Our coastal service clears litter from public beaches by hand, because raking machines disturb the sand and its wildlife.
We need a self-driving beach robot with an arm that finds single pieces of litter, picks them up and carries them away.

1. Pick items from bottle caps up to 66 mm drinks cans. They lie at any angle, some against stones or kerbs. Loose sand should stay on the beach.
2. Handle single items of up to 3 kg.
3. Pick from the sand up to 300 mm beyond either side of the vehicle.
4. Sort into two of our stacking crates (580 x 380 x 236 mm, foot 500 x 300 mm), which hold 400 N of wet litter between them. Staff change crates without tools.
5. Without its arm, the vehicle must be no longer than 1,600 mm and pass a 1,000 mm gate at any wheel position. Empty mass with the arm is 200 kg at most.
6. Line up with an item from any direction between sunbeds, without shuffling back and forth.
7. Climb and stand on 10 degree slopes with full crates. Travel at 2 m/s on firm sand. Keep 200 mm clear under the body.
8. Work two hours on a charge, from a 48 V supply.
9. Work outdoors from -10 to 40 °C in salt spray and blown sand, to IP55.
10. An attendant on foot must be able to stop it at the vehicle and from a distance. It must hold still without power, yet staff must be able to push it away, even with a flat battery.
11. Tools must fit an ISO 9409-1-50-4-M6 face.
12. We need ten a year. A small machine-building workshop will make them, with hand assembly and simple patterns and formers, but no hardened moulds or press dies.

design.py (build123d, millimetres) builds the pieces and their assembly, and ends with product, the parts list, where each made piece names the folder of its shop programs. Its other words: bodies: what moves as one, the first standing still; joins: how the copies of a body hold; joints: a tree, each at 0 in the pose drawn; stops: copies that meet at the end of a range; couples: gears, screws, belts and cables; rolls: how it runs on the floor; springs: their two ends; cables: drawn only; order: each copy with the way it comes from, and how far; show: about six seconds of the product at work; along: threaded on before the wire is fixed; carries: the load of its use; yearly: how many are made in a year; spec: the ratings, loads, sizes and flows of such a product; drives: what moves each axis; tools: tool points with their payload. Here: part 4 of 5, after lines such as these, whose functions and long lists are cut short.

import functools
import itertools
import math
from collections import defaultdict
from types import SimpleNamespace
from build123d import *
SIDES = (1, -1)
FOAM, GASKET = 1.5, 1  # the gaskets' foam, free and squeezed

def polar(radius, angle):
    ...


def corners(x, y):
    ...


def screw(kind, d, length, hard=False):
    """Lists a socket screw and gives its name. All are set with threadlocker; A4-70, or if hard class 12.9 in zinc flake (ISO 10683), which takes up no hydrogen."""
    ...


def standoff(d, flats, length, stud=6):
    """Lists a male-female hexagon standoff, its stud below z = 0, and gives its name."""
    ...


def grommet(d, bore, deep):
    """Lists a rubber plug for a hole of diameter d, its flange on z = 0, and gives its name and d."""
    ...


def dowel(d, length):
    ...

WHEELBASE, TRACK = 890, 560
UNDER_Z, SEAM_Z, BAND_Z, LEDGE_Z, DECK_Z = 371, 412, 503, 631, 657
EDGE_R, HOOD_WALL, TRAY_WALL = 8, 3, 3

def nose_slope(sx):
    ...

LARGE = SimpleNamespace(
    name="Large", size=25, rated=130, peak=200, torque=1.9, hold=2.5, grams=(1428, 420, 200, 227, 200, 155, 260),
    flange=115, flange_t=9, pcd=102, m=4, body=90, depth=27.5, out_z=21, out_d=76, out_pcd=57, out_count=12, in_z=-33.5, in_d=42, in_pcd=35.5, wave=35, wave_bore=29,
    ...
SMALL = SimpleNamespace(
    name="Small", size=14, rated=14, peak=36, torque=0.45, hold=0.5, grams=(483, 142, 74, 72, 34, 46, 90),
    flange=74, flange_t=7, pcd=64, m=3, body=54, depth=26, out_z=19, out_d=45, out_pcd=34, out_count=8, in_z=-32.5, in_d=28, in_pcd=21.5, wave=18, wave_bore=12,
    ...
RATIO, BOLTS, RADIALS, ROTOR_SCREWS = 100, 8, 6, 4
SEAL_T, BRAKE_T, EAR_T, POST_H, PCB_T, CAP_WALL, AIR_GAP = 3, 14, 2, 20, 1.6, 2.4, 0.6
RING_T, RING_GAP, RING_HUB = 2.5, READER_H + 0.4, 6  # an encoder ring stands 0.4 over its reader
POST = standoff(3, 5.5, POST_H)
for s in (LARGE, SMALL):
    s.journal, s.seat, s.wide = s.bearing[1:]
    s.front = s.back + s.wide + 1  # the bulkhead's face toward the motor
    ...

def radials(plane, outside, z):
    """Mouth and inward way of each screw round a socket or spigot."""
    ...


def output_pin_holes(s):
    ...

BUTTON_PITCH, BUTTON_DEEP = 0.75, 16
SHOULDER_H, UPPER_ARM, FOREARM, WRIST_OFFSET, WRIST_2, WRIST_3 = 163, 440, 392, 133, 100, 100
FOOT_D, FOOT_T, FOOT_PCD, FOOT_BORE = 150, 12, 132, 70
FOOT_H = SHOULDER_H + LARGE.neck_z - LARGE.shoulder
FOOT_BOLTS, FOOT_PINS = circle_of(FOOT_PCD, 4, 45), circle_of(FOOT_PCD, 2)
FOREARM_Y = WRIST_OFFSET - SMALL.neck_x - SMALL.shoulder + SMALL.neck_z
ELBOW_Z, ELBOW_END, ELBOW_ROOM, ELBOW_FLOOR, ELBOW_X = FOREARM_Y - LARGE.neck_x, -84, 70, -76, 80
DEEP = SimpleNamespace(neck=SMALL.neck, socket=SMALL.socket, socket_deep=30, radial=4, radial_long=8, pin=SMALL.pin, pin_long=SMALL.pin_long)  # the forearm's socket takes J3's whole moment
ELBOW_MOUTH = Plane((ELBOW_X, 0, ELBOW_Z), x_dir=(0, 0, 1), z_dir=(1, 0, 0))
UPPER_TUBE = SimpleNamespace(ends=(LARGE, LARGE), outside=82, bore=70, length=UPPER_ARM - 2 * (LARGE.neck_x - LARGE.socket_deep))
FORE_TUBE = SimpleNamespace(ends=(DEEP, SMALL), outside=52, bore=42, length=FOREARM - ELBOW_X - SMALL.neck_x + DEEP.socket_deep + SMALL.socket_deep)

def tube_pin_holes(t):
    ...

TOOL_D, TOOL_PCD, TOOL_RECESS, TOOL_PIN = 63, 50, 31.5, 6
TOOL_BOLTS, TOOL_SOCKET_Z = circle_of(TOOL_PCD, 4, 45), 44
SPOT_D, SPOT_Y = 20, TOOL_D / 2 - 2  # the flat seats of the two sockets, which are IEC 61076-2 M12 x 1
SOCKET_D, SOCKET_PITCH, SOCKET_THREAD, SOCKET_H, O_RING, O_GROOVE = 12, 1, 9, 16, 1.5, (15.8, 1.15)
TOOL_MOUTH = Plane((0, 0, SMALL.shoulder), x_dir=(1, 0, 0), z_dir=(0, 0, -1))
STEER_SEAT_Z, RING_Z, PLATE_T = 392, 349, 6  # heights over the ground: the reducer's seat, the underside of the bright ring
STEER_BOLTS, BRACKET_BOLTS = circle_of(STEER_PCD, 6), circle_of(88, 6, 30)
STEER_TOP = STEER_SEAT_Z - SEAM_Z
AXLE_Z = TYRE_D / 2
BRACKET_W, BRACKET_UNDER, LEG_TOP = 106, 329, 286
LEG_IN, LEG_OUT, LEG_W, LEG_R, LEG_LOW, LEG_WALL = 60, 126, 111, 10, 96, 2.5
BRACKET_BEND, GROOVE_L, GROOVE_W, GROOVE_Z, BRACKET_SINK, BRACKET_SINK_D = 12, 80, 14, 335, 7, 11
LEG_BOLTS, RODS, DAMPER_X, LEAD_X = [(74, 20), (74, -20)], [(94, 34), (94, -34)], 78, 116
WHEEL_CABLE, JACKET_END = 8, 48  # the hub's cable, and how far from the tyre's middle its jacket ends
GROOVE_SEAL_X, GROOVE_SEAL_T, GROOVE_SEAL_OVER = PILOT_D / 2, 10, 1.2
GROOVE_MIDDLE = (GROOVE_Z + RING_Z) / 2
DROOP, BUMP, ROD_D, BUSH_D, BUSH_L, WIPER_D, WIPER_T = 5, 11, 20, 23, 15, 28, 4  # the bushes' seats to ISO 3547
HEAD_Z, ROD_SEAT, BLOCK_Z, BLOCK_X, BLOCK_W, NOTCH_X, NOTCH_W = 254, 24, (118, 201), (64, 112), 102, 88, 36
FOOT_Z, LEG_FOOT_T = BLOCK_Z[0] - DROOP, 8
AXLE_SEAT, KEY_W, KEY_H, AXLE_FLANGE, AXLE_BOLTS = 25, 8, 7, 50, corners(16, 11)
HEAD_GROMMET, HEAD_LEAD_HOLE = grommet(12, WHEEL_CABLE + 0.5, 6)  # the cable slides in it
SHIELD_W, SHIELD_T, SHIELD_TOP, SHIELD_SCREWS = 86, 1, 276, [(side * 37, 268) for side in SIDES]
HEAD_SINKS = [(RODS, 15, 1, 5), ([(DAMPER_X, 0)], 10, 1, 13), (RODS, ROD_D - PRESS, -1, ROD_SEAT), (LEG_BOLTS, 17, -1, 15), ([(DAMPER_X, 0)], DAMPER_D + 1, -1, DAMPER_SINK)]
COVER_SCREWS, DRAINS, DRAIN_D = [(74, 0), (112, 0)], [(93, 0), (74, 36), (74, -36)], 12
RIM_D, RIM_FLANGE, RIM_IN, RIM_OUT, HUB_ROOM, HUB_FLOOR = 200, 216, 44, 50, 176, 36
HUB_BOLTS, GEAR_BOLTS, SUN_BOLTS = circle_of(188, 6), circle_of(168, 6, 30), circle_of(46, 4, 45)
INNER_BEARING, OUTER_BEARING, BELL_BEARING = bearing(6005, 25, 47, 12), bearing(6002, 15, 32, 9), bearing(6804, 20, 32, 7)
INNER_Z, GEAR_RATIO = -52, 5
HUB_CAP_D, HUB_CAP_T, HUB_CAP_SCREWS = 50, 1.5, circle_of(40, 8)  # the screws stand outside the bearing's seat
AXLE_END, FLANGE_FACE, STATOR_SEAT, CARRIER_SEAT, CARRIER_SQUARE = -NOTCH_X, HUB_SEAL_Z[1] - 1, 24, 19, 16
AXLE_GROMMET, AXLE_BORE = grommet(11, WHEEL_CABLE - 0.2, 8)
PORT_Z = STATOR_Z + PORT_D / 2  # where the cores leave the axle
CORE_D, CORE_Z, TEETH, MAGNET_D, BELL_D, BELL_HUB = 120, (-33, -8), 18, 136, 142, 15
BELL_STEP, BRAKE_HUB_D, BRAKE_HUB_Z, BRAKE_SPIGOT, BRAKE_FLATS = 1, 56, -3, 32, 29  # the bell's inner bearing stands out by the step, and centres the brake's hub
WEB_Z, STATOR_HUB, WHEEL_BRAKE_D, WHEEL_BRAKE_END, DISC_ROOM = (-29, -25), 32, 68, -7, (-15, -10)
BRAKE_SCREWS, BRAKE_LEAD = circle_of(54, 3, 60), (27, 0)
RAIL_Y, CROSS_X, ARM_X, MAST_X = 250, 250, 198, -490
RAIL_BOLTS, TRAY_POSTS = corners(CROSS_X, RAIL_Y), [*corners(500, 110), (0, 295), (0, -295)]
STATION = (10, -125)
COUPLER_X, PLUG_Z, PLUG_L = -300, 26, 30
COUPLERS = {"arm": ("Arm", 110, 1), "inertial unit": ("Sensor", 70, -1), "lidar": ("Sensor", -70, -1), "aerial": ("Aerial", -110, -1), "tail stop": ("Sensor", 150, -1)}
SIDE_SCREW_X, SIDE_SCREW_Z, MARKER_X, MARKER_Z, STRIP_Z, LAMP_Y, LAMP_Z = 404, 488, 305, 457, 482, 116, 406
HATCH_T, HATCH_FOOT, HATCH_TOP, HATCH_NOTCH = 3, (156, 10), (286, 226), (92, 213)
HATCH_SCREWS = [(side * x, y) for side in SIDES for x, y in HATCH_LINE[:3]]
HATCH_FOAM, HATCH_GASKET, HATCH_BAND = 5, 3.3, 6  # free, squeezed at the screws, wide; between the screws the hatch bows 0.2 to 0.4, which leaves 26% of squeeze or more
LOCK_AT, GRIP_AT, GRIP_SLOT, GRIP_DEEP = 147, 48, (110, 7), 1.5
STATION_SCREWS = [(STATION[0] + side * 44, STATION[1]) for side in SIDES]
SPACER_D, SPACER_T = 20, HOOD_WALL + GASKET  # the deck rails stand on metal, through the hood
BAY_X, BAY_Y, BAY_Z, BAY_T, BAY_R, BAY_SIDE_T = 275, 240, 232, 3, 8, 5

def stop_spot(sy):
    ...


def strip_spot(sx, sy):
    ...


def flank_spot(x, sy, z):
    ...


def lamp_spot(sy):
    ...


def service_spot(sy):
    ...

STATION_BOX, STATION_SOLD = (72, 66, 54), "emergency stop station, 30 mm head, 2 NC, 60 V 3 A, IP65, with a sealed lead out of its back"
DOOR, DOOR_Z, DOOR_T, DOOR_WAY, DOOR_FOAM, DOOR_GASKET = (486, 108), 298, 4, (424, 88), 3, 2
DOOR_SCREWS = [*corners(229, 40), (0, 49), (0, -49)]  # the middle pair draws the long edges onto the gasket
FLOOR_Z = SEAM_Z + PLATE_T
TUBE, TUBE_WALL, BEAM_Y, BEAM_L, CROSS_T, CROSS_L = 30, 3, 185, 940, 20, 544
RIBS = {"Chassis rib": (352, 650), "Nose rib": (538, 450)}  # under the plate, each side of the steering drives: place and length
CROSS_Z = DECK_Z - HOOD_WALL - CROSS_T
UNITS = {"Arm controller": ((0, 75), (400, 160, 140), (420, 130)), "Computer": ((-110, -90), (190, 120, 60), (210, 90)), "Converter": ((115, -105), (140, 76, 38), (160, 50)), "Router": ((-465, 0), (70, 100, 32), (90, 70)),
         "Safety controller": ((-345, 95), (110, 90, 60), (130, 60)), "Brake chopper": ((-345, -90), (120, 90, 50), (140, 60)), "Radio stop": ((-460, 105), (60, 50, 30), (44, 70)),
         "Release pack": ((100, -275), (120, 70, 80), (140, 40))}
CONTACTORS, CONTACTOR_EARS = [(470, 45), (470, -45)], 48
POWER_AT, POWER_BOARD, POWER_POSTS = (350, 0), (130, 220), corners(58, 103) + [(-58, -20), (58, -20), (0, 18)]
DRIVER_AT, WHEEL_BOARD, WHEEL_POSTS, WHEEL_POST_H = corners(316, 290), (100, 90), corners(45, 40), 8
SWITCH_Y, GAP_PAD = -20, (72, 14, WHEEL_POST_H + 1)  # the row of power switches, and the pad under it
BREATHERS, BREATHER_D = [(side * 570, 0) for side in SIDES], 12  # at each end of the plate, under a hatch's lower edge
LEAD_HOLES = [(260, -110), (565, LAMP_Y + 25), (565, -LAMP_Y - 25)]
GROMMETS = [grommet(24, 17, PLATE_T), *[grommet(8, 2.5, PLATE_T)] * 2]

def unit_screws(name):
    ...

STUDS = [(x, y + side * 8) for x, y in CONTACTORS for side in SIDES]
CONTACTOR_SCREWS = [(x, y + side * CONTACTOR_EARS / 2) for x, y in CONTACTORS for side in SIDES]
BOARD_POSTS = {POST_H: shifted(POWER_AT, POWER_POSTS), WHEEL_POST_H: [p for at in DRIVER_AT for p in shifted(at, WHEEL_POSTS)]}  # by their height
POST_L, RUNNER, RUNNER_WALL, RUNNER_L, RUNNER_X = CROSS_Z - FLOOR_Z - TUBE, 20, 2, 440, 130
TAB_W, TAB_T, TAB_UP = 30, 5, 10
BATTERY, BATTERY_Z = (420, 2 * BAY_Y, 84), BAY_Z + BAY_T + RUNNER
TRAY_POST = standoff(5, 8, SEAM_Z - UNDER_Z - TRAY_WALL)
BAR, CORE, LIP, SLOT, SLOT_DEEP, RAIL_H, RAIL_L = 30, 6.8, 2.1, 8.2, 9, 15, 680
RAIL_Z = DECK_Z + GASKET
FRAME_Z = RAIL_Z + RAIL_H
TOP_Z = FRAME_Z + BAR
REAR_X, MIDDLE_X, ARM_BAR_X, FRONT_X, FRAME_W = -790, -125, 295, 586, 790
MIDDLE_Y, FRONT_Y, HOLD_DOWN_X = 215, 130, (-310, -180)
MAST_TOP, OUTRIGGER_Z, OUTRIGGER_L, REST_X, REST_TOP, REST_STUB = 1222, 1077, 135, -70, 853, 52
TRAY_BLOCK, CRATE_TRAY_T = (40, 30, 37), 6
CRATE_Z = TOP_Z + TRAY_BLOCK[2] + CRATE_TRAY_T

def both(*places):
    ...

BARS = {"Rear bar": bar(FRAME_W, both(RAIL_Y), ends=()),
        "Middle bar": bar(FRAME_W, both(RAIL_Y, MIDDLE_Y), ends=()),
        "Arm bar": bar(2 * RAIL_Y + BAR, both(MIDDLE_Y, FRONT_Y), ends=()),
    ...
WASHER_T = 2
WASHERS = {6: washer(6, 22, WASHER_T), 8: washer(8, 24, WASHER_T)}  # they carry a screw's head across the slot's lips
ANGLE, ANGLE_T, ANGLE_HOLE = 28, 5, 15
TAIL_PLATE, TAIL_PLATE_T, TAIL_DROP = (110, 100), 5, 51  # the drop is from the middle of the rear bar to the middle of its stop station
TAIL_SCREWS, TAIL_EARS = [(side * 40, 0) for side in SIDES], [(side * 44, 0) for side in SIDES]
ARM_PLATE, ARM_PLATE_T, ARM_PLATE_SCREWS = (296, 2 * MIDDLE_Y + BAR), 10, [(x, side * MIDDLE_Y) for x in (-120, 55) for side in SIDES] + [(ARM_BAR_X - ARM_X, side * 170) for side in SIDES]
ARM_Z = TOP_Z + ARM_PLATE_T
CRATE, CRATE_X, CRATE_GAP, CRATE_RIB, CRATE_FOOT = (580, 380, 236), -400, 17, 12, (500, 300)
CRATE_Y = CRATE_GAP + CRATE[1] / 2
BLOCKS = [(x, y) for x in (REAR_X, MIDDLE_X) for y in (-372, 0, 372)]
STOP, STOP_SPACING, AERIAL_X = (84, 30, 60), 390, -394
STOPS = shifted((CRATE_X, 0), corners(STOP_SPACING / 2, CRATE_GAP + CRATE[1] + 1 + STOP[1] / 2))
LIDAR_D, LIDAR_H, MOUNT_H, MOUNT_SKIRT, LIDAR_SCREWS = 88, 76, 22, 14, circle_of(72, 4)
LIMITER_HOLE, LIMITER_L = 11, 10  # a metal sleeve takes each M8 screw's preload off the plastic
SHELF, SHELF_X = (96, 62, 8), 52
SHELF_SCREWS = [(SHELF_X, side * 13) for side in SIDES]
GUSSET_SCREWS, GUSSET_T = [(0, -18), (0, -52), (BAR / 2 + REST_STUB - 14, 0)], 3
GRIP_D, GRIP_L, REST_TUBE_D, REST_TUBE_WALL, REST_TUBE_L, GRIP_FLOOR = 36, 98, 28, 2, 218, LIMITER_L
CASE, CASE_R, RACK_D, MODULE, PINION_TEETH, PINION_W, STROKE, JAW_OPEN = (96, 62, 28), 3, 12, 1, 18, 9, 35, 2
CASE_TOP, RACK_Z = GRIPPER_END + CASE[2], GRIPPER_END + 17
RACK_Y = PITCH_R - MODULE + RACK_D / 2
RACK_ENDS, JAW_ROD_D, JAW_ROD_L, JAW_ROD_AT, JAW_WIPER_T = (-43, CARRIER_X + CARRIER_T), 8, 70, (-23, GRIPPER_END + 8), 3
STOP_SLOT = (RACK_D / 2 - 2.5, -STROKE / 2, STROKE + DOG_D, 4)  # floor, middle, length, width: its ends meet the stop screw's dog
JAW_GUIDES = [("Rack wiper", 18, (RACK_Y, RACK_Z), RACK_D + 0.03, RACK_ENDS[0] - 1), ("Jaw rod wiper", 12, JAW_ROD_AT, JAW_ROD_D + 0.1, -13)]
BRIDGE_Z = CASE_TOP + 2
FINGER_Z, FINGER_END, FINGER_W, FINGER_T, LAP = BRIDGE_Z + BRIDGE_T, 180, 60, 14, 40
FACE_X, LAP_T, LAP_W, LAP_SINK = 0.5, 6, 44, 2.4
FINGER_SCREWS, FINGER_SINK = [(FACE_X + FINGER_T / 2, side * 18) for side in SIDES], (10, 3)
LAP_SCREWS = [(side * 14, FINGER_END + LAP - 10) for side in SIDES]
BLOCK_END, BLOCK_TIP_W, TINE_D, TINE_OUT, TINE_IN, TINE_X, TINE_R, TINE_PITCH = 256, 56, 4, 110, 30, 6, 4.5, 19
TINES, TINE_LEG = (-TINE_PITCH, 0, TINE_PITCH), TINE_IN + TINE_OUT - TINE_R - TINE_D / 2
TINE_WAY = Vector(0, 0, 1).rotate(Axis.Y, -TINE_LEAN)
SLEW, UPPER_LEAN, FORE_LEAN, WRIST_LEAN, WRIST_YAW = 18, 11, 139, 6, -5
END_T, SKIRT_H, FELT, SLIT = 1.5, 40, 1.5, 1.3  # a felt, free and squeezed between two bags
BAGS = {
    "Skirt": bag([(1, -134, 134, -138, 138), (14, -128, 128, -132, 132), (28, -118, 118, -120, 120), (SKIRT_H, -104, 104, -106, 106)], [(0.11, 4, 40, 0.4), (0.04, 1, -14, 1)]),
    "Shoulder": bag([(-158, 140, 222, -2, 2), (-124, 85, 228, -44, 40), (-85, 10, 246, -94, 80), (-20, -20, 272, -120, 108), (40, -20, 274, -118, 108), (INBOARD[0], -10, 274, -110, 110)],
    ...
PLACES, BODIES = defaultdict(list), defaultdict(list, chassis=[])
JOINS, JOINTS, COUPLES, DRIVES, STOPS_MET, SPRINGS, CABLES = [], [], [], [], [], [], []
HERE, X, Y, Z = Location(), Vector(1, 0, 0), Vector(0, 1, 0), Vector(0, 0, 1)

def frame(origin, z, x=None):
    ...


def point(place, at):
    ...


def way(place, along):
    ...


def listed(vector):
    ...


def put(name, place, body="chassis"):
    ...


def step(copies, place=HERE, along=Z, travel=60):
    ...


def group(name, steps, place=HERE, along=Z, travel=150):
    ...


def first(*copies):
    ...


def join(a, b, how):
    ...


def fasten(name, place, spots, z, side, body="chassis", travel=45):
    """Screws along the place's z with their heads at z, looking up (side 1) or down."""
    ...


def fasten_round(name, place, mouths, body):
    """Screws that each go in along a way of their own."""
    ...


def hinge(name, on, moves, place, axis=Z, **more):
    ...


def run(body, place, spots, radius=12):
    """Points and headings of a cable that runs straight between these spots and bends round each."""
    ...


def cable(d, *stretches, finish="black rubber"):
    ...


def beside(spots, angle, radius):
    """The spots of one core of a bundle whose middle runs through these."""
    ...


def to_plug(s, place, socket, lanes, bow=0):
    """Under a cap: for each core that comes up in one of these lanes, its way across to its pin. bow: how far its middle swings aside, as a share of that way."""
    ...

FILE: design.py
def clock(ends, holes, place, piece, body):
    """Presses the dowel into each spigot of a piece."""
    pins = [put(dowel(s.pin, s.pin_long), place * frame((s.neck / 2 - 0.5, 0, h.at.Z), -X), body) for s, h in zip(ends, holes)]
    for pin in pins:
        join(pin, piece, "press")
    return [step(pins, place, X, 30)]


def module(s, name, place, out_place, case, out, parent, span, speed, housing=None, flange=None, cap=None, axis=Z):
    """One geared joint. case and out are the bodies of its housing and its output; gives its steps and its outer copies."""
    spin, n = name + " rotor", s.name
    shell = put(housing or f"{n} housing", place, case)
    rings = [put(part, place * Pos(0, 0, s.back), body) for part, body in zip(s.rings, (spin, case))]
    stator = [put(f"{n} {part}", place, case) for part in ("stator", "windings")]
    reducer = [put(f"{n} reducer housing", place, case), put(f"{n} reducer output", out_place, out), put(f"{n} wave generator", place, spin)]
    shaft, rotor = put(f"{n} rotor shaft", place, spin), put(f"{n} rotor", place, spin)
    seal, output, tube = put(f"{n} seal", place, case), put(flange or f"{n} output flange", out_place, out), put(f"{n} cable tube", out_place, out)
    brake = [put(f"{n} brake", place, case), put(f"{n} brake disc", place, spin)]
    ring_hub = place * frame((0, 0, s.output_ring_z), -Z, X)
    motor_ring, output_ring = put(f"{n} motor encoder ring", place * Pos(0, 0, s.shaft_end), spin), put(f"{n} output encoder ring", ring_hub, out)
    board, bush = put(f"{n} drive board", place * Location((0, 0, s.board_z), (0, 180, 0)), case), put(f"{n} tube bush", place, case)
    gasket = put(f"{n} cap gasket", place * Pos(0, 0, s.rear - FOAM), case)
    for a, b, how in ((rings[1], shell, "press"), (rings[0], shaft, "press"), (stator[0], shell, "glue"), (rotor, shaft, "glue"), (seal, shell, "press"), (tube, output, "glue"), (motor_ring, shaft, "press"),
                      (bush, board, "press"), (gasket, shell, "glue")):
        join(a, b, how)
    core = [first(*reducer), step(shaft, place, -Z, 20), fasten(screw("Cap", 3, 10), place, s.in_bolts, s.head_z, -1, spin, 60), step(rotor, place, -Z, 50)]
    steps = [first(shell), step(rings, place, -Z, 40), step(stator, place, Z, 90), *group(name + " core", core, place, Z, 120),
             fasten(screw("Cap", s.m, 4 * s.m, True), place, s.bolts, s.flange_t, 1, case), step(seal, place, Z, 15), step(output, place, Z, 20),
             fasten(screw("Cap", s.m, 4 * s.m - 4, True), out_place, s.out_bolts, s.shoulder, 1, out), step(brake, place, -Z, 40),
             fasten(POST, place, s.posts, s.back - EAR_T, -1, case, 35), step(motor_ring, place, -Z, 25), step(board, place, -Z, 25), step(bush, place, -Z, 30), step(tube, place, Z, 160),
             step(output_ring, place, -Z, 30), step(put("Set screw", ring_hub * frame((s.tube / 2 + 4, 0, RING_T + RING_HUB / 2), X), out), place, X, 8),
             fasten(s.cap_post, place, s.posts, s.plug_z, -1, case, 20), step(gasket, place, -Z, 60)]
    lid = put(cap or f"{n} cap", place, case)
    closing = [step(lid, place, -Z, 60)]
    if not flange:
        steps += clock([s], output_pin_holes(s), out_place, output, out)
        button = [first(lid), fasten("Release button", place, [s.button], s.cap_z - CAP_WALL, -1, case, 25), fasten("Button nut", place, [s.button], s.cap_z, 1, case, 20)]
        closing = group(name + " cap", button, place, -Z, 60)
        level, toward = s.cap_z - CAP_WALL + BUTTON_DEEP - 2, (Vector(s.button_plug) - Vector(s.button)).normalized()
        cable(1.5, run(case, place, [Vector(*s.button, level) + toward * 5, (*s.button_plug, level), (*s.button_plug, s.plug_z)], 4.5), finish="yellow rubber")
    closing.append(fasten(screw("Button", 3, 8), place, s.posts, s.cap_z - CAP_WALL, -1, case, 15))
    hinge(name, parent, out if parent == case else case, place, axis, range=list(span))
    hinge(spin, case, spin, place, axis)
    COUPLES.append({"follows": spin, "drive": name, "ratio": -RATIO if parent == case else RATIO, "between": [reducer[2], reducer[1]], "unit": True})
    DRIVES.append({"joint": name, "by": [stator[0], rotor], "rated": s.rated, "peak": s.peak, "speed": speed, "brake": True})
    motor, coil, over = (1 - s.notch_x, -1.2), (-0.5 - s.notch_x, 2.4), s.plug_z - 14  # side by side in the board's notch
    middle = [point(place, at) for at in ((-s.lead_r, 0, s.stack[0] - s.coil), (-s.lead_r, 0, s.back - 3), (*motor, s.board_z + 3), (*motor, s.loop_z))]
    phases = [beside(middle, 120 * k, 0.6 * s.core) for k in range(3)]
    for phase, end in zip(phases, to_plug(s, place, s.motor_plug, [spots[-1] for spots in phases])):
        cable(s.core, run(case, HERE, phase + end, 3 * s.core), finish="orange rubber")
    cable(1.5, run(case, place, [(*polar(s.brake / 2, 168), s.back - 8), (*coil, s.back - 8), (*coil, over), (*s.brake_plug, over), (*s.brake_plug, s.plug_z)], 4.5), finish="red rubber")
    return SimpleNamespace(size=s, steps=steps, closing=closing, housing=shell, flange=output, tube=tube, place=place, out_place=out_place, case=case, out=out)


# The arm has no jacketed cable, which would not take two turns: from board to board run five loose, greased PTFE cores and pairs, free over the whole length of each joint's tube.
# A full turn winds 0.7 of a core's length into the tube, and its bow under the cap holds 2.8 or more.
SIGNAL_PAIRS = [(1.8, "yellow rubber"), (1.5, "green rubber"), (1.5, "blue rubber")]  # hold and release, CAN, camera
BOW, ARM_JACKET = 0.25, 30  # the jacket of the arm's lead ends this far up in the foot


def through_shaft(j):
    """Bodies and spots from a joint's output flange, through its tube, to under its cap."""
    s = j.size
    return [(j.out, point(j.place, (0, 0, s.shoulder - 4))), *[(j.case, point(j.place, (0, 0, z))) for z in (s.tube_end, s.loop_z)]]


def through_neck(j):
    """Bodies and spots from under a joint's cap, past its board, into its neck."""
    s, x = j.size, j.size.notch_x + 0.5
    slant = [(x, 0, s.rear + 4), (s.neck_x - 4, 0, s.neck_z)] if s is LARGE else [(x, 0, s.neck_z)]
    return [(j.case, point(j.place, at)) for at in ((x, 0, s.loop_z), *slant)]


def harness(s, middle, start, end, only=slice(None)):
    """The five cores along a way. start, end: the joint and the number of its plug, 1 where they come out of the tube."""
    cores = [(s.core, "red rubber"), (s.core, "black rubber"), *SIGNAL_PAIRS]
    bodies, spots = zip(*middle)
    lanes = [list(zip(bodies, beside(spots, 72 * k, 0.9 * s.core + 0.2))) for k in range(len(cores))]
    for at in (start, end):
        lanes = [lane[::-1] for lane in lanes]
        if at:
            j, k = at
            for lane, tail in zip(lanes, to_plug(j.size, j.place, j.size.plugs[k], [lane[-1][1] for lane in lanes], BOW * k)):
                lane += [(j.case, spot) for spot in tail]
    for (d, finish), lane in list(zip(cores, lanes))[only]:
        cable(d, *[run(body, HERE, [at for _, at in stretch], 3 * d) for body, stretch in itertools.groupby(lane, lambda p: p[0])], finish=finish)


def pin_socket(s, mouth, body, outside=None):
    """The radial screws that fix a spigot in its socket."""
    outside = outside or s.neck
    return fasten_round(screw("Sunk", s.radial, s.radial_long + 2 * round((outside - s.neck) / 5), True), HERE, radials(Plane(mouth), outside, -s.socket_deep / 2), body)


ORDER = []


def weld(copy, to, along, travel=60):
    for other in to:
        join(copy, other, "weld")  # TIG
    ORDER.append(step(copy, HERE, along, travel))
    return copy


def lay_chassis():
    plate = put("Chassis plate", HERE)
    ORDER.append(first(plate))
    beams = [weld(put("Chassis beam", frame((-BEAM_L / 2, side * BEAM_Y, FLOOR_Z + TUBE / 2), X, Y)), [plate], Z) for side in SIDES]
    for x in both(CROSS_X):
        posts = [weld(put("Chassis post", Pos(x, side * BEAM_Y, FLOOR_Z + TUBE)), [beam], Z) for side, beam in zip(SIDES, beams)]
        weld(put("Deck bearer", Pos(x, 0, CROSS_Z)), posts, Z)
    for x, sy in corners(SIDE_SCREW_X, 1):
        seat = flank_spot(x, sy, SIDE_SCREW_Z).offset(-HOOD_WALL - TAB_T)
        weld(put("Hood tab", frame(seat.origin, seat.z_dir, -X * sy)), [plate], Z)
    for name, (x, length) in RIBS.items():
        for side in SIDES:
            weld(put(name, frame((side * x, -length / 2, SEAM_Z - TUBE / 2), Y, X)), [plate], -Z)
    floor = weld(put("Bay floor", HERE), [plate], -Z)
    for side in SIDES:
        weld(put("Battery runner", frame((side * RUNNER_X, -RUNNER_L / 2, BAY_Z + BAY_T + RUNNER / 2), Y, X)), [floor], Y, 500)
    for side in SIDES:
        weld(put("Bay side", frame((0, side * (BAY_Y - BAY_SIDE_T), DOOR_Z), Y * side, -X * side)), [floor, plate], Y * side)


def lined(cover, gasket, place, foam=FOAM):
    """A cover with its gasket stuck to its back."""
    pair = put(cover, place), put(gasket, place * Pos(0, 0, -foam))
    join(*pair, "glue")
    return [first(pair[0]), step(pair[1], place, -Z, 20)]


def lay_electrics():
    grommets = [put(name, Pos(*at, FLOOR_Z)) for at, (name, _) in zip(LEAD_HOLES, GROMMETS)]
    for copy in grommets:
        join(copy, "Chassis plate-1", "press")
    ORDER.append(step(grommets))
    for name, (at, _, _) in UNITS.items():
        ORDER.extend([step(put(name, Pos(*at, FLOOR_Z)), HERE, Z, 260), fasten(screw("Cap", 4, 8), HERE, unit_screws(name), FLOOR_Z + 2, 1)])
    pads = [put("Gap pad", Pos(x, y + SWITCH_Y, FLOOR_Z)) for x, y in DRIVER_AT]
    for pad in pads:
        join(pad, "Chassis plate-1", "glue")
    ORDER.extend([step([put("Contactor", Pos(*at, FLOOR_Z)) for at in CONTACTORS]), fasten(screw("Cap", 4, 8), HERE, CONTACTOR_SCREWS, FLOOR_Z + 2, 1), step(pads)])
    boots = [put("Stud boot", Pos(*at, FLOOR_Z + 52)) for at in STUDS]
    for k, boot in enumerate(boots):
        join(boot, f"Contactor-{k // 2 + 1}", "press")
    ORDER.extend([step(boots), fasten("Drain plug", HERE, BREATHERS, SEAM_Z, -1)])
    for name, places, high in (("Power board", [POWER_AT], POST_H), ("Wheel drive board", DRIVER_AT, WHEEL_POST_H)):
        post = standoff(3, 5.5, high, PLATE_T - 1)  # its stud ends short of the ribs
        ORDER.extend([fasten(post, HERE, BOARD_POSTS[high], FLOOR_Z, 1, travel=260), step([put(name, Pos(*at, FLOOR_Z + high)) for at in places], HERE, Z, 260),
                      fasten(screw("Button", 3, 6), HERE, BOARD_POSTS[high], FLOOR_Z + high + PCB_T, 1, travel=260)])


def lay_battery():
    battery = put("Battery", Pos(0, 0, BATTERY_Z))
    for k in (1, 2):
        join(battery, f"Battery runner-{k}", "rests")
    ORDER.append(step(battery, HERE, -Y, 520))
    for side in SIDES:
        door = frame((0, side * (BAY_Y + DOOR_GASKET), DOOR_Z), Y * side, -X * side)
        ORDER.extend([*group(f"door {len(PLACES['Battery door']) + 1}", lined("Battery door", "Door gasket", door, DOOR_FOAM), door, Z, 60), fasten(screw("Button", 5, 12), door, DOOR_SCREWS, DOOR_T, 1)])


# Each corner: its side fore and aft, left and right, and the angle at which its wheel stands.
WHEELS = {"front right": (1, -1, -53), "front left": (1, 1, -36), "rear right": (-1, -1, 53), "rear left": (-1, 1, 36)}
STEER_RANGE = 100
LEGS = {name: Location((sx * WHEELBASE / 2, sy * TRACK / 2, 0), (0, 0, angle - sy * 90)) for name, (sx, sy, angle) in WHEELS.items()}
STEERING = {}
TUBE_GROMMET, _ = grommet(round(LARGE.tube - 2 * LARGE.tube_wall), WHEEL_CABLE - 0.2, 8)


def lay_steering(name):
    sx, sy, angle = WHEELS[name]
    place = frame((sx * WHEELBASE / 2, sy * TRACK / 2, STEER_SEAT_Z), -Z, -X * sx)
    out_place = LEGS[name] * frame((0, 0, STEER_SEAT_Z), -Z, X)
    unit = STEERING[name] = module(LARGE, name + " steering", place, out_place, "chassis", name + " leg", "chassis", (-STEER_RANGE - angle, STEER_RANGE - angle), 120, "Steering housing", "Steering ring", "Steering cap", -Z)
    plug = put(TUBE_GROMMET, out_place * Pos(0, 0, LARGE.shoulder), unit.out)
    join(plug, unit.tube, "press")
    ORDER.extend([*group(name + " steering drive", [*unit.steps, *unit.closing, step(plug, out_place, Z, 30)], HERE, -Z, 200), fasten(screw("Cap", 6, 14), place, STEER_BOLTS, STEER_TOP - PLATE_T, -1)])


def lay_hub(name, place, block, wheel):
    """The wheel on its axle; gives its steps."""
    bell_body = name + " wheel rotor"
    axle, key, clip = (put(part, place, block) for part in ("Axle", "Axle key", "Axle circlip"))

    def rings(pair, z, outer_body):
        return [put(part, place * Pos(0, 0, z), body) for part, body in zip(pair, (block, outer_body))]

    inner, outer, small = rings(INNER_BEARING, INNER_Z, wheel), rings(OUTER_BEARING, HUB_FLOOR, wheel), [rings(BELL_BEARING, z, bell_body) for z in (7, 0)]
    cover, shell, tyre = (put(part, place, wheel) for part in ("Hub cover", "Hub shell", "Tyre"))
    stator = [put(part, place, block) for part in ("Hub stator", "Hub windings")]
    brake = [put("Wheel brake", place, block), put("Wheel brake disc", place, bell_body)]
    bell, magnets = put("Rotor bell", place, bell_body), put("Hub magnet ring", place, bell_body)
    gears = [put("Sun gear", place, bell_body), put("Planet carrier", place, block), put("Ring gear", place, wheel)]
    seal, plug = put("Hub seal", place, wheel), put(AXLE_GROMMET, place * frame((0, 0, AXLE_END), -Z), block)
    for pair, seat in ((inner, cover), (outer, shell), (small[0], bell), (small[1], bell)):
        join(pair[0], axle, "press")
        join(pair[1], seat, "press")
    for a, b, how in ((stator[0], axle, "glue"), (magnets, bell, "glue"), (tyre, shell, "press"), (seal, cover, "press"), (plug, axle, "press"), (clip, axle, "snap")):
        join(a, b, how)
    braked = [first(*stator), step(brake, place, Z, 40), fasten(screw("Cap", 4, 10), place, BRAKE_SCREWS, WEB_Z[0], -1, block)]
    rotor = [first(bell), step(small[0], place, -Z), step(small[1], place, -Z), step(magnets, place, -Z), step(gears, place, Z), step(put("Brake hub", place, bell_body), place, -Z),
             fasten(screw("Button", 4, 22), place, SUN_BOLTS, BRAKE_HUB_Z, -1, bell_body)]
    steps = [first(axle), *group(name + " hub cover", [first(cover), step(inner, place, Z), step(seal, place, -Z, 15)], place, Z, 120),
             step(clip, place, Z, 100), step(put("Stator key", place, block), place, X, 15), *group(name + " hub stator", braked, place, Z, 110),
             *group(name + " hub rotor", rotor, place, Z, 100), *group(name + " rim", [first(shell), step(outer, place, -Z, 100), step(tyre, place, -Z, 120)], place, Z, 120),
             fasten(screw("Button", 4, 20), place, GEAR_BOLTS, RIM_OUT, 1, wheel), fasten(screw("Button", 5, 16), place, HUB_BOLTS, -RIM_OUT, -1, wheel), step(key, place, X, 15), step(plug, place, -Z, 20),
             step(put("Hub cap", place * Pos(0, 0, RIM_OUT), wheel), place, Z, 20), fasten(screw("Button", 3, 8), place, HUB_CAP_SCREWS, RIM_OUT + HUB_CAP_T, 1, wheel)]
    z, coils = PORT_Z + 1, CORE_Z[0] - 2.2
    for d, y, end in ((4, 0.7, [(15, 0.7, z), (30, 3.5, coils), (41, 3.5, coils)]), (1.5, -2.3, [(BRAKE_LEAD[0], -1, z - 2), (BRAKE_LEAD[0], -1, WEB_Z[1])])):  # the grey cable's cores, to the windings and the brake
        cable(d, run(block, place, [(0, y, -JACKET_END), (0, y, z), *end], 3 * d), finish="orange rubber" if d > 2 else "red rubber")
    forward = Z * WHEELS[name][1]
    hinge(name + " wheel", block, wheel, place, forward)
    hinge(bell_body, block, bell_body, place, forward)
    COUPLES.append({"follows": bell_body, "drive": name + " wheel", "ratio": -GEAR_RATIO, "between": [gears[0], gears[2]], "unit": True})
    DRIVES.append({"joint": name + " wheel", "by": [stator[0], magnets], "rated": 22, "peak": 55, "speed": 960, "brake": True})
    return steps, tyre

def lay_leg(name):
    place, leg, block = LEGS[name], name + " leg", name + " axle"
    hub = place * frame((0, 0, AXLE_Z), -X, Z)
    head, foot, slider = put("Leg head", place, leg), put("Leg foot", place, leg), put("Axle block", place, block)
    rods = [put("Guide rod", place * Pos(x, y, FOOT_Z), leg) for x, y in RODS]
    ends = [[place * frame((x, y, z + side * WIPER_T), Z * -side) for x, y in RODS] for z, side in zip(BLOCK_Z, SIDES)]  # the wipers' seats, looking out of the block
    bushes, wipers = [[put("Guide bush", at * Pos(0, 0, -BUSH_L), block) for at in end] for end in ends], [[put("Rod wiper", at, block) for at in end] for end in ends]
    springs = [put("Leg spring", place * Pos(x, y, BLOCK_Z[1]), leg) for x, y in RODS]
    *damper, buffer = [put(part, place * Pos(DAMPER_X, 0, BLOCK_Z[1]), body) for part, body in (("Damper body", leg), ("Damper rod", block), ("Bump buffer", block))]
    lead = put(HEAD_GROMMET, place * Pos(LEAD_X, 0, LEG_TOP), leg)
    bracket, seal = put("Steering bracket", place, leg), put("Groove seal", place * frame((GROOVE_SEAL_X, 0, GROOVE_MIDDLE), X, Y), leg)
    for a, b in [(copy, slider) for end in bushes + wipers for copy in end] + [(rod, head) for rod in rods] + [(buffer, damper[1]), (lead, head), (seal, bracket)]:
        join(a, b, "press")
    for spring, (x, y) in zip(springs, RODS):
        SPRINGS.append({"copy": spring, "from": [block, listed(point(place, (x, y, BLOCK_Z[1])))], "to": [leg, listed(point(place, (x, y, HEAD_Z)))]})
    JOINTS.append({"name": name + " suspension", "type": "slide", "on": leg, "moves": block, "at": listed(point(place, (*RODS[0], AXLE_Z))), "axis": [0, 0, 1], "range": [-DROOP, BUMP]})
    STOPS_MET.extend([{"joint": name + " suspension", "at": BUMP, "between": [buffer, damper[0]]}, {"joint": name + " suspension", "at": -DROOP, "between": [slider, foot]}])
    hub_steps, tyre = lay_hub(name, hub, block, name + " tyre")
    lining = [first(slider), *[step(end, place, Z * -side) for parts in (bushes, wipers) for end, side in zip(parts, SIDES)]]
    shield = place * frame((LEG_IN, 0, 0), -X, -Y)
    strut = [first(head), step(lead, place, Z, 15), step(rods, place, -Z, 30), fasten(screw("Button", 8, 20), place, RODS, LEG_TOP - HEAD_SINKS[0][3], 1, leg), step(damper, place, -Z, 100), step(buffer, place, -X, 30),
             fasten(screw("Cap", 5, 20), place, [(DAMPER_X, 0)], LEG_TOP - HEAD_SINKS[1][3], 1, leg), step(bracket, place, Z, 30), step(seal, place, Z, 20),
             fasten(screw("Cap", 10, 30), place, LEG_BOLTS, HEAD_Z + HEAD_SINKS[3][3], -1, leg, 190), step(springs, place, -Z, 150), *group(name + " slider", lining, place, -Z, 150),
             step(foot, place, -Z, 20), fasten(screw("Button", 8, 25), place, RODS, FOOT_Z - LEG_FOOT_T, -1, leg), step(put("Leg shield", shield, leg), shield, Z, 20),
             fasten(screw("Button", 4, 8), shield, SHIELD_SCREWS, SHIELD_T, 1, leg, 20)]
    ORDER.extend([*group(name + " strut", strut, place, -Z, 60), fasten(screw("Cap", 6, 25), place, BRACKET_BOLTS, BRACKET_UNDER + BRACKET_SINK, -1, leg),
                  *group(name + " hub", hub_steps, hub, Z, 300), fasten(screw("Cap", 6, 30), hub, AXLE_BOLTS, -NOTCH_X, -1, block, 60),
                  step(put("Leg cover", place, leg), place, -Z, 175), fasten(screw("Button", 4, 16), place, COVER_SCREWS, LEG_LOW, -1, leg)])
    return [name + " wheel", tyre]


def lay_tray():
    tray = put("Under tray", HERE)
    ORDER.extend([fasten(TRAY_POST, HERE, TRAY_POSTS, SEAM_Z, -1), step(tray, HERE, -Z, 200), fasten(screw("Button", 5, 12), HERE, TRAY_POSTS, UNDER_Z, -1)])
    for sy in SIDES:
        lamp = put("Nose lamp", lamp_spot(sy).location)
        join(lamp, tray, "glue")
        ORDER.append(step(lamp, lamp_spot(sy).location))


def panel_part(name, place, under):
    """A threaded part through a panel, and its nut behind."""
    return [step(put(name, place), place, Z, 40), step(put("Panel nut", place * frame((0, 0, -under), -Z, X)), place, -Z, 30)]


def lay_hood():
    hood = put("Hood", HERE)
    steps = [first(hood)]
    for sy in SIDES:
        place = stop_spot(sy).location
        steps += [step(put("Stop disc", place), place), *panel_part("Stop button", place * Pos(0, 0, 1), HOOD_WALL + 1)]
    for sy, name in ((1, "Reset button"), (0, "Release switch"), (-1, "Charging socket")):
        steps += panel_part(name, service_spot(sy).location, HOOD_WALL)
    for kind, y, _ in COUPLERS.values():
        steps += panel_part(kind + " socket", Pos(COUPLER_X, y, DECK_Z), HOOD_WALL)
    for name, plane in [("Light strip", strip_spot(*q)) for q in corners(1, 1)] + [("Reflector", flank_spot(x, sy, MARKER_Z)) for x, sy in corners(MARKER_X, 1)]:
        copy = put(name, plane.location)
        join(copy, hood, "glue")
        steps.append(step(copy, plane.location))
    for name, place, spots in [("Hatch nut", nose_slope(sx).location, HATCH_SCREWS) for sx in SIDES] + [("Hood nut", Pos(0, 0, DECK_Z), STATION_SCREWS)]:
        nuts = [put(name, place * Pos(x, y, 0)) for x, y in spots]
        for nut in nuts:
            join(nut, hood, "press")
        steps.append(step(nuts, place, -Z, 12))
    station = Pos(*STATION, DECK_Z + GASKET)
    steps += [*group("stop station", [*lined("Stop station", "Station gasket", station), step(put("Station button", station * Pos(0, 0, STATION_BOX[2])))], HERE, Z, 60),
              fasten(screw("Button", 4, 10), HERE, STATION_SCREWS, DECK_Z + GASKET + 3, 1)]
    seal = put("Hood seal", HERE)
    join(seal, "Chassis plate-1", "glue")
    pads, spacers = ([put(name, Pos(*at, z)) for at in RAIL_BOLTS] for name, z in (("Deck gasket", DECK_Z), ("Deck spacer", RAIL_Z - SPACER_T)))
    for pad in pads:
        join(pad, hood, "glue")
    ORDER.extend([step(seal, HERE, Z, 260), *group("hood", steps, HERE, Z, 300), step(pads), step(spacers)])
    for x, sy in corners(SIDE_SCREW_X, 1):
        ORDER.append(fasten(screw("Button", 5, 10), flank_spot(x, sy, SIDE_SCREW_Z).location, [(0, 0)], 0, 1))
    for sx in SIDES:
        place = nose_slope(sx).offset(HATCH_GASKET).location
        hatch = [*lined("Hatch", "Hatch gasket", place, HATCH_FOAM), *panel_part("Key switch", place * Pos(0, LOCK_AT, HATCH_T), HATCH_T)]
        ORDER.extend([*group(f"hatch {len(PLACES['Hatch'])}", hatch, place, Z, 60), fasten(screw("Button", 4, 12), place, HATCH_SCREWS, HATCH_T, 1, travel=15)])
    ORDER.append(step([put("Deck rail", frame((0, side * RAIL_Y, RAIL_Z), X, Y)) for side in SIDES]))
    ORDER.append(fasten(screw("Button", 6, 25), HERE, RAIL_BOLTS, FRAME_Z - SLOT_DEEP, 1))


def slot_nuts(seats):
    """A hammer nut behind each seat: a place on a bar's face, with its x along the slot."""
    return [{**step(put("Hammer nut", seat * Pos(0, 0, -LIP)), seat), "turn": {"at": listed(seat.position), "axis": listed(way(seat, Z)), "angle": 90}, "travel": 15} for seat in seats]


def bolt_bracket(corner, along, up, across=False):
    seats = [frame(Vector(corner) + along * ANGLE_HOLE, up, along), frame(Vector(corner) + up * ANGLE_HOLE, along, up.cross(along) if across else up)]
    bracket = put("Angle bracket", frame(corner, up, along))
    return [*slot_nuts(seats), step(bracket, HERE, along + up, 20), *[fasten(screw("Button", 6, 12), seat, [(0, 0)], ANGLE_T, 1, travel=40) for seat in seats]]


def washed(d, length, spots, along):
    """Screws on large washers, through a slotted bar."""
    return [step([put(WASHERS[d], frame(at, along)) for at in spots], HERE, along, 10), step([put(screw("Button", d, length), frame(Vector(at) + along * WASHER_T, along)) for at in spots], HERE, along, 55)]


def core_screws(spots, along):
    """M8 screws through a bar into the core of the next."""
    return washed(8, 50, spots, along)


def cap_end(copy, at, along):
    cap = put("End cap", frame(at, along, Z if along.Z == 0 else X))
    join(cap, copy, "press")
    return step(cap, HERE, along, 15)


def lay_frame():
    z = FRAME_Z + BAR / 2

    def across(name, x):
        return put(name, frame((x, 0, z), Y, -X))

    def along(name, x0, x1, y):
        return [put(name, frame(((x0 + x1) / 2, side * y, z), X, Y)) for side in SIDES]

    def faces(x, y):
        return [(x, side * y, z) for side in SIDES]

    half, mast = BAR / 2, put("Mast", Pos(MAST_X, 0, (MAST_TOP + TOP_Z) / 2))
    steps = [first(across("Middle bar", MIDDLE_X)), step(along("Middle rail", MIDDLE_X, ARM_BAR_X, MIDDLE_Y), HERE, X), *core_screws(faces(MIDDLE_X - half, MIDDLE_Y), -X),
             step(along("Rear rail", REAR_X, MIDDLE_X, RAIL_Y), HERE, -X), *core_screws(faces(MIDDLE_X + half, RAIL_Y), X),
             step(across("Arm bar", ARM_BAR_X), HERE, X), *core_screws(faces(ARM_BAR_X + half, MIDDLE_Y), X),
             step(along("Front rail", ARM_BAR_X, FRONT_X, FRONT_Y), HERE, X), *core_screws(faces(ARM_BAR_X - half, FRONT_Y), -X),
             step(across("Front bar", FRONT_X), HERE, X), *core_screws(faces(FRONT_X + half, FRONT_Y), X), step(across("Rear bar", REAR_X), HERE, -X), *core_screws(faces(REAR_X - half, RAIL_Y), -X),
             step(across("Mast foot bar", MAST_X)), *[s for side in SIDES for s in core_screws([(MAST_X, side * (RAIL_Y + half), z)], Y * side)],
             step(mast), *core_screws([(MAST_X, 0, FRAME_Z)], -Z)]
    for name, x in (("Rear bar", REAR_X), ("Middle bar", MIDDLE_X), ("Arm bar", ARM_BAR_X), ("Front bar", FRONT_X)):
        steps += [cap_end(name + "-1", (x, side * BARS[name].length / 2, z), Y * side) for side in SIDES]
    holds = [(x, side * RAIL_Y) for x in HOLD_DOWN_X for side in SIDES]
    ORDER.extend([*slot_nuts([Pos(x, y, FRAME_Z) for x, y in holds]), *group("top frame", steps), *washed(6, 40, [(x, y, TOP_Z) for x, y in holds], Z)])
    for side in SIDES:
        ORDER.extend(bolt_bracket((MAST_X, side * half, TOP_Z), Y * side, Z))
        for sx in SIDES:
            ORDER.extend(bolt_bracket((ARM_BAR_X + sx * half, side * RAIL_Y, FRAME_Z), X * sx, Z, True))
            ORDER.extend(bolt_bracket((MAST_X + sx * half, side * (RAIL_Y - half), z), X * sx, Y * -side))  # they keep the mast's bar from turning
    plate = Pos(ARM_X, 0, TOP_Z)
    seats = [plate * frame((x, y, 0), Z, X if abs(y) == MIDDLE_Y else Y) for x, y in ARM_PLATE_SCREWS]
    ORDER.extend([*slot_nuts(seats), step(put("Arm plate", plate)), fasten(screw("Cap", 6, 16), plate, ARM_PLATE_SCREWS, ARM_PLATE_T, 1), step(put("Gland", plate * Pos(0, 0, ARM_PLATE_T)))])


def lay_tail():
    """The stop station for those who change the crates."""
    place = frame((REAR_X + BAR / 2, 0, FRAME_Z + BAR / 2), X, Y)
    station = place * frame((0, -TAIL_DROP, 0), -Z, X)
    stop = [first(put("Stop station", station)), step(put("Station button", station * Pos(0, 0, STATION_BOX[2])), station)]
    ORDER.extend([*slot_nuts([place * Pos(x, y, 0) for x, y in TAIL_SCREWS]), step(put("Tail plate", place), place), fasten(screw("Button", 6, 12), place, TAIL_SCREWS, TAIL_PLATE_T, 1),
                  *group("tail stop", stop, station, Z, 60), fasten(screw("Button", 4, 8), station, TAIL_EARS, 3, 1)])


def limiter(piece, place):
    """Presses the sleeve for its screw into a printed piece."""
    sleeve = put("Limiter", place)
    join(sleeve, piece, "press")
    return step(sleeve, place, Z, 120)


def lay_rest():
    half, y, z = BAR / 2, -MIDDLE_Y, REST_TOP - BAR / 2
    gusset, end = frame((REST_X + half, y, z), X, Y), frame((REST_X, y + half + REST_STUB, z), Y, X)
    socket, tube = put("Rest socket", end), put("Rest tube", end * Pos(0, 0, GRIP_FLOOR))
    plug = put("Tube plug", end * Pos(0, 0, GRIP_FLOOR + REST_TUBE_L))
    join(tube, socket, "glue")
    join(plug, tube, "press")
    steps = [first(put("Rest post", Pos(REST_X, y, (REST_TOP + TOP_Z) / 2))), step(put("Rest stub", frame((REST_X, y + half + REST_STUB / 2, z), Y, X)), HERE, Y), *core_screws([(REST_X, y - half, z)], -Y),
             *slot_nuts([gusset * frame((u, v, 0), Z, X if u else Y) for u, v in GUSSET_SCREWS]), step(put("Rest gusset", gusset), gusset), fasten(screw("Button", 6, 10), gusset, GUSSET_SCREWS, GUSSET_T, 1),
             step(socket, end), limiter(socket, end), fasten(screw("Button", 8, 25), end, [(0, 0)], GRIP_FLOOR, 1, travel=120), step(tube, end, Z, 100), step(plug, end, Z, 20),
             cap_end("Rest post-1", (REST_X, y, REST_TOP), Z)]
    ORDER.extend(group("tool rest", steps))
    for side in SIDES:
        ORDER.extend(bolt_bracket((REST_X + side * half, y, TOP_Z), X * side, Z))


def lay_crates():
    tray_z = CRATE_Z - CRATE_TRAY_T
    tray = put("Crate tray", Pos(0, 0, tray_z))
    steps = [first(tray), *panel_part("Aerial", Pos(AERIAL_X, 0, CRATE_Z), CRATE_TRAY_T)]
    for k, (x, y) in enumerate(STOPS):
        stop, insert = put("Crate stop", Location((x, y, CRATE_Z), (0, 0, 180 * (y < 0)))), put("Insert", frame((x, y, CRATE_Z), -Z))
        join(insert, stop, "press")  # melted in
        steps += group(f"crate stop {k + 1}", [first(stop), step(insert, HERE, -Z)])
    steps.append(fasten(screw("Cap", 6, 16), HERE, STOPS, tray_z, -1))
    ORDER.extend([*slot_nuts([frame((x, y, TOP_Z), Z, Y) for x, y in BLOCKS]), step([put("Tray block", Pos(x, y, TOP_Z)) for x, y in BLOCKS]), *group("crate tray", steps, HERE, Z, 520),
                  fasten(screw("Sunk", 6, 50), HERE, BLOCKS, CRATE_Z, 1, travel=60)])
    half, top = BAR / 2, Pos(MAST_X, 0, MAST_TOP)
    shelf = Pos(MAST_X + half + OUTRIGGER_L, 0, OUTRIGGER_Z)
    under, foot, mount = shelf * Pos(SHELF_X, 0, half - 8), shelf * frame((0, 0, 0), X), put("Lidar mount", top)
    holder, antenna = put("Sensor shelf", shelf), put("Satellite antenna", shelf * Pos(SHELF_X - 24 - 5, 0, half - 8 + SHELF[2]))
    join(antenna, holder, "glue")
    ORDER.extend([step(put("Outrigger", frame((MAST_X + half + OUTRIGGER_L / 2, 0, OUTRIGGER_Z), X, Y)), HERE, X), *core_screws([(MAST_X - half, 0, OUTRIGGER_Z)], -X),
                  *bolt_bracket((MAST_X + half, 0, OUTRIGGER_Z - half), X, -Z), step(holder, HERE, X), limiter(holder, foot), fasten(screw("Button", 8, 25), foot, [(0, 0)], LIMITER_L, 1),
                  step(put("Inertial unit", under), HERE, -Z), fasten(screw("Button", 4, 14), shelf, SHELF_SCREWS, half - 8 + SHELF[2], 1), step(antenna),
                  step(mount), limiter(mount, top), fasten(screw("Cap", 8, 25), top, [(0, 0)], LIMITER_L, 1),
                  step([put(part, top * Pos(0, 0, MOUNT_H)) for part in ("Lidar", "Lidar window")]), fasten(screw("Cap", 4, 12), top, LIDAR_SCREWS, MOUNT_H - 5, -1, travel=110)])
    ORDER.append(step([put(kind + " plug", frame((COUPLER_X, y, DECK_Z), Z, X * side)) for kind, y, side in COUPLERS.values()], HERE, Z, 120))
    for side in SIDES:
        crate = put("Crate", Pos(CRATE_X, side * CRATE_Y, CRATE_Z))
        join(crate, tray, "rests")
        ORDER.append({"put": [crate], "path": [[0, 0, 8], [-760, 0, 0]]})


def lean(angle):
    return Vector(math.sin(math.radians(angle)), 0, math.cos(math.radians(angle)))


ARM = Location((ARM_X, 0, ARM_Z), (0, 0, SLEW))
UPPER, FORE, RISE = lean(UPPER_LEAN), lean(FORE_LEAN), lean(WRIST_LEAN)
POINT, ACROSS = (v.rotate(Axis((0, 0, 0), RISE), WRIST_YAW) for v in (lean(WRIST_LEAN + 90), Y))
SHOULDER = Z * SHOULDER_H
ELBOW = SHOULDER + UPPER * UPPER_ARM
WRIST = ELBOW + FORE * FOREARM
KNUCKLE = WRIST + Y * WRIST_OFFSET
HAND = KNUCKLE + RISE * WRIST_2
TOOL = ARM * frame(HAND + POINT * WRIST_3, POINT, ACROSS)
LINKS = ["chassis", "shoulder", "upper arm", "forearm", "wrist 1", "wrist 2", "hand"]
AXES = []


def terminal(unit, x, y):
    """A socket in the lid of a bought unit."""
    (x0, y0), size, _ = UNITS[unit]
    return Vector(x0 + x, y0 + y, FLOOR_Z + size[2])


def lay_arm():
    big, small = LARGE.neck_x + LARGE.shoulder, -SMALL.neck_z
    # Each joint: size, seat, axis, where its neck points, how its output is clocked, whether its housing is on the outer link, range.
    rows = [(LARGE, Z * (FOOT_H + LARGE.shoulder), -Z, Y, None, True, (-360 - SLEW, 360 - SLEW), -Z),
            (LARGE, SHOULDER + Y * big, -Y, UPPER, -Z, True, (-360, 360), -Z),
            (LARGE, ELBOW + Y * big, -Y, -UPPER, FORE, False, (-160 - FORE_LEAN + UPPER_LEAN, 160 - FORE_LEAN + UPPER_LEAN), -Z),
            (SMALL, WRIST + Y * (FOREARM_Y + small), Y, -FORE, RISE, False, (-360, 360), Z),
            (SMALL, KNUCKLE + RISE * small, RISE, -Y, POINT, False, (-360 - WRIST_YAW, 360 - WRIST_YAW), Z),
            (SMALL, HAND + POINT * small, POINT, -RISE, ACROSS, False, (-360, 360), Z)]
    for k, (s, seat, axis, neck, dowel_way, outer, span, sense) in enumerate(rows):
        place = ARM * frame(seat, axis, neck)
        out_place = ARM * frame(seat, axis, dowel_way) if dowel_way else frame(place.position, -Z, X)
        case, out = (LINKS[k + 1], LINKS[k]) if outer else (LINKS[k], LINKS[k + 1])
        AXES.append(module(s, f"J{k + 1}", place, out_place, case, out, LINKS[k], span, 180, axis=sense))
    j1, j2, j3, j4, j5, j6 = AXES
    mouths = [j.place * j.size.mouth.location for j in AXES]
    foot, elbow = Pos(ARM_X, 0, ARM_Z), ARM * frame(ELBOW + Y * LARGE.neck_x, Y, FORE)
    pins, base = [put(dowel(8, 20), foot * Pos(x, y, -ARM_PLATE_T)) for x, y in FOOT_PINS], put("Arm foot", foot)
    for pin in pins:
        join(pin, "Arm plate-1", "press")
    places = {"Skirt": (ARM * frame((0, 0, 0), -X, Z), "chassis"), "Shoulder": (ARM * frame((0, 0, 0), X, Y), "shoulder"), "Upper arm": (ARM * frame(SHOULDER, UPPER.cross(Y), UPPER), "upper arm"),
              "Forearm": (ARM * frame(ELBOW, FORE.cross(Y), FORE), "forearm"), "Wrist": (ARM * frame(WRIST, RISE.cross(Y), RISE), "wrist 1"), "Cuff": (ARM * frame(KNUCKLE, POINT.cross(RISE), POINT), "wrist 2")}
    ends = defaultdict(list)

    def sleeve_end(name, of, on, along, at_mouth=False, turn=0, felt=None):
        """Draws an end of the sleeve over its collar, to which its hem is taped. felt: the ring that is sewn to it, and where that has its middle."""
        (place, body), b = places[of], BAGS[of]
        inboard = not at_mouth and b.cut[1] < 0
        seat = place * (frame((b.rows[-1][0], 0, 0), X, Y) if at_mouth else frame((0, b.cut[0] + END_T * inboard, 0), -Y, X))
        copy = put(name, seat * Rot(0, 0, turn), body)
        ends[of].append(copy)
        if on:
            join(copy, on, "glue")  # hook-and-loop tape, so that the sleeve comes off
        if not felt:
            return [step(copy, ARM, along, 110 if of == "Skirt" else 60)]
        sewn = put(felt[0], seat * Pos(felt[1], 0, (SLIT - FELT) / 2 + (-SLIT if inboard else END_T)), body)
        join(copy, sewn, "sew")
        return group(name.lower(), [first(copy), step(sewn, seat, -Z if inboard else Z, 10)], ARM, along, 60)

    def fit(j, along):
        return group(f"joint {AXES.index(j) + 1}", j.steps, ARM, along, 80)

    flange, elbow_mouth = ARM * frame(HAND + POINT * small, POINT, ACROSS), elbow * ELBOW_MOUTH.location
    j5.steps += sleeve_end("Wrist side end", "Wrist", j5.housing, -Y)
    j6.steps += [step(put("Tool flange", flange, "hand"), flange), *pin_socket(SMALL, flange * TOOL_MOUTH.location, "hand", TOOL_D), *sleeve_end("Cuff bottom end", "Cuff", j6.housing, -RISE)]
    for name, side in zip(("Camera socket", "Tool socket"), SIDES):
        seat = flange * frame((0, side * SPOT_Y, TOOL_SOCKET_Z), Y * side, Z)
        sealed = [first(put(name, seat, "hand")), step(put("Socket seal", seat * Pos(0, 0, O_GROOVE[1] / 2), "hand"), seat, -Z, 15)]
        j6.steps += group(name.lower(), sealed, seat, Z, 30)

    def link_tube(name, t, mouth, body):
        place = mouth * Pos(0, 0, -t.ends[0].socket_deep)
        tube = put(name, place, body)
        return [first(tube), *clock(t.ends, tube_pin_holes(t), place, tube, body)]

    forearm = [*link_tube("Forearm tube", FORE_TUBE, elbow_mouth, "forearm"), step(put("Elbow", elbow, "forearm"), ARM, -FORE), *pin_socket(DEEP, elbow_mouth, "forearm"),
               *fit(j4, FORE), *pin_socket(SMALL, mouths[3], "forearm"), *sleeve_end("Forearm low end", "Forearm", None, Y, felt=("Small felt", FOREARM)), *fit(j5, Y), *pin_socket(SMALL, mouths[4], "wrist 1"),
               *sleeve_end("Wrist top end", "Wrist", None, RISE, True, felt=("Small felt", WRIST_OFFSET)), *fit(j6, RISE), *pin_socket(SMALL, mouths[5], "wrist 2"), *sleeve_end("Cuff end", "Cuff", j6.housing, POINT, True)]
    upper_arm = [*link_tube("Upper arm tube", UPPER_TUBE, mouths[1], "upper arm"), *fit(j2, -UPPER), *pin_socket(LARGE, mouths[1], "upper arm"), *fit(j3, UPPER), *pin_socket(LARGE, mouths[2], "upper arm"),
                 *sleeve_end("Upper arm low end", "Upper arm", j2.housing, -Y, felt=("Large felt", 0)), *sleeve_end("Shoulder end", "Shoulder", j2.flange, -Y, True),
                 *sleeve_end("Upper arm high end", "Upper arm", j3.housing, -Y, felt=("Large felt", UPPER_ARM)), *sleeve_end("Forearm high end", "Forearm", j3.flange, -Y)]
    ORDER.extend([step(pins), step(base), fasten(screw("Cap", 8, 20), foot, FOOT_BOLTS, FOOT_T, 1), *[s for side in SIDES for s in sleeve_end("Skirt end", "Skirt", base, X * -side, True, 90 - 90 * side)],
                  *sleeve_end("Shoulder bottom end", "Shoulder", None, Z, felt=("Foot felt", 0)), *fit(j1, Z), *pin_socket(LARGE, foot * Pos(0, 0, FOOT_H), "chassis"),
                  *group("upper arm", upper_arm, ARM, Y, 60), *pin_socket(LARGE, mouths[0], "shoulder"), *group("forearm", forearm, ARM, -Y, 20), *pin_socket(LARGE, elbow, "forearm")])
    for j in AXES:  # the caps go on when the cores are plugged in
        ORDER.extend(j.closing)
    harness(LARGE, [("chassis", Vector(ARM_X, 0, ARM_Z + ARM_JACKET)), *through_shaft(j1)], None, (j1, 1))
    harness(LARGE, through_neck(j1) + through_shaft(j2), (j1, 0), (j2, 1))
    harness(LARGE, through_neck(j2) + through_neck(j3)[::-1], (j2, 0), (j3, 0))
    harness(SMALL, [*through_shaft(j3)[::-1], ("forearm", point(elbow, (0, 0, ELBOW_Z))), *through_neck(j4)[::-1]], (j3, 1), (j4, 0))
    for inner, outer in ((j4, j5), (j5, j6)):
        harness(SMALL, through_shaft(inner)[::-1] + through_neck(outer)[::-1], (inner, 1), (outer, 0))
    sockets = [[("hand", point(flange, (0, side * y, TOOL_SOCKET_Z))) for y in (0, SPOT_Y - SOCKET_THREAD)] for side in SIDES]
    harness(SMALL, through_shaft(j6)[::-1] + sockets[0], (j6, 1), None, slice(4, 5))
    harness(SMALL, through_shaft(j6)[::-1] + sockets[1], (j6, 1), None, slice(4))
    for name, (place, body) in places.items():
        panels = [put(f"{name} cloth {half}", place, body) for half in "AB"]
        join(*panels, "sew")  # one of the two seams is a zip
        for panel, side in zip(panels, SIDES):
            for end in [ends[name][side < 0]] if name == "Skirt" else ends[name]:
                join(panel, end, "sew")
            ORDER.append(step(panel, place, Z * side, 150))


def lay_jaw(body, side, case):
    """One jaw, and what guides and stops it in the case; gives its steps and its rack."""
    shut = TOOL * Rot(0, 0, 90 - 90 * side)
    place = shut * Pos(JAW_OPEN, 0, 0)
    carrier, block = put("Jaw carrier", place, body), put("Tine block", place, body)
    rack, rod = put("Rack", place * frame((0, RACK_Y, RACK_Z), X, Y), body), put("Jaw rod", place * frame((RACK_ENDS[1] - JAW_ROD_L, *JAW_ROD_AT), X), body)
    tines = [put("Tine", place * frame(Vector(TINE_X, y, BLOCK_END) - TINE_WAY * TINE_IN, TINE_WAY, Y.cross(TINE_WAY)), body) for y in TINES]
    wipers = [put(name, shut * frame((CASE[0] / 2 - JAW_WIPER_T, *at), X), "hand") for name, _, at, _, _ in JAW_GUIDES]
    dog, nut = (put(name, shut * frame((0, y, RACK_Z), Y), "hand") for name, y in (("Stop screw", RACK_Y + STOP_SLOT[0] + 0.3), ("Stop nut", CASE[1] / 2)))
    for a, b, how in [(rack, carrier, "press"), (rod, carrier, "press"), *[(copy, case, "press") for copy in wipers], *[(tine, block, "glue") for tine in tines]]:
        join(a, b, how)
    jaw = [first(carrier), step(put("Finger", place, body), place), fasten(screw("Button", 5, 16), place, FINGER_SCREWS, BRIDGE_Z + FINGER_SINK[1], -1, body), step([rack, rod], place, -X, 20),
           step(block, place, X), fasten(screw("Button", 4, 12), place * frame((0, 0, 0), X, Y), LAP_SCREWS, FACE_X + FINGER_T - LAP_SINK, 1, body), step(tines, place, TINE_WAY)]
    span = [-JAW_OPEN, STROKE - JAW_OPEN]
    JOINTS.append({"name": body, "type": "slide", "on": "hand", "moves": body, "at": listed(point(place, (0, RACK_Y, RACK_Z))), "axis": listed(way(place, X)), "range": span})
    STOPS_MET.extend({"joint": body, "at": end, "between": [rack, dog]} for end in span)
    return [step(wipers, place, X, 10), *group(body + " finger", jaw, place, X, 110), step(dog, place, Y, 20), step(nut, place, Y, 10)], rack
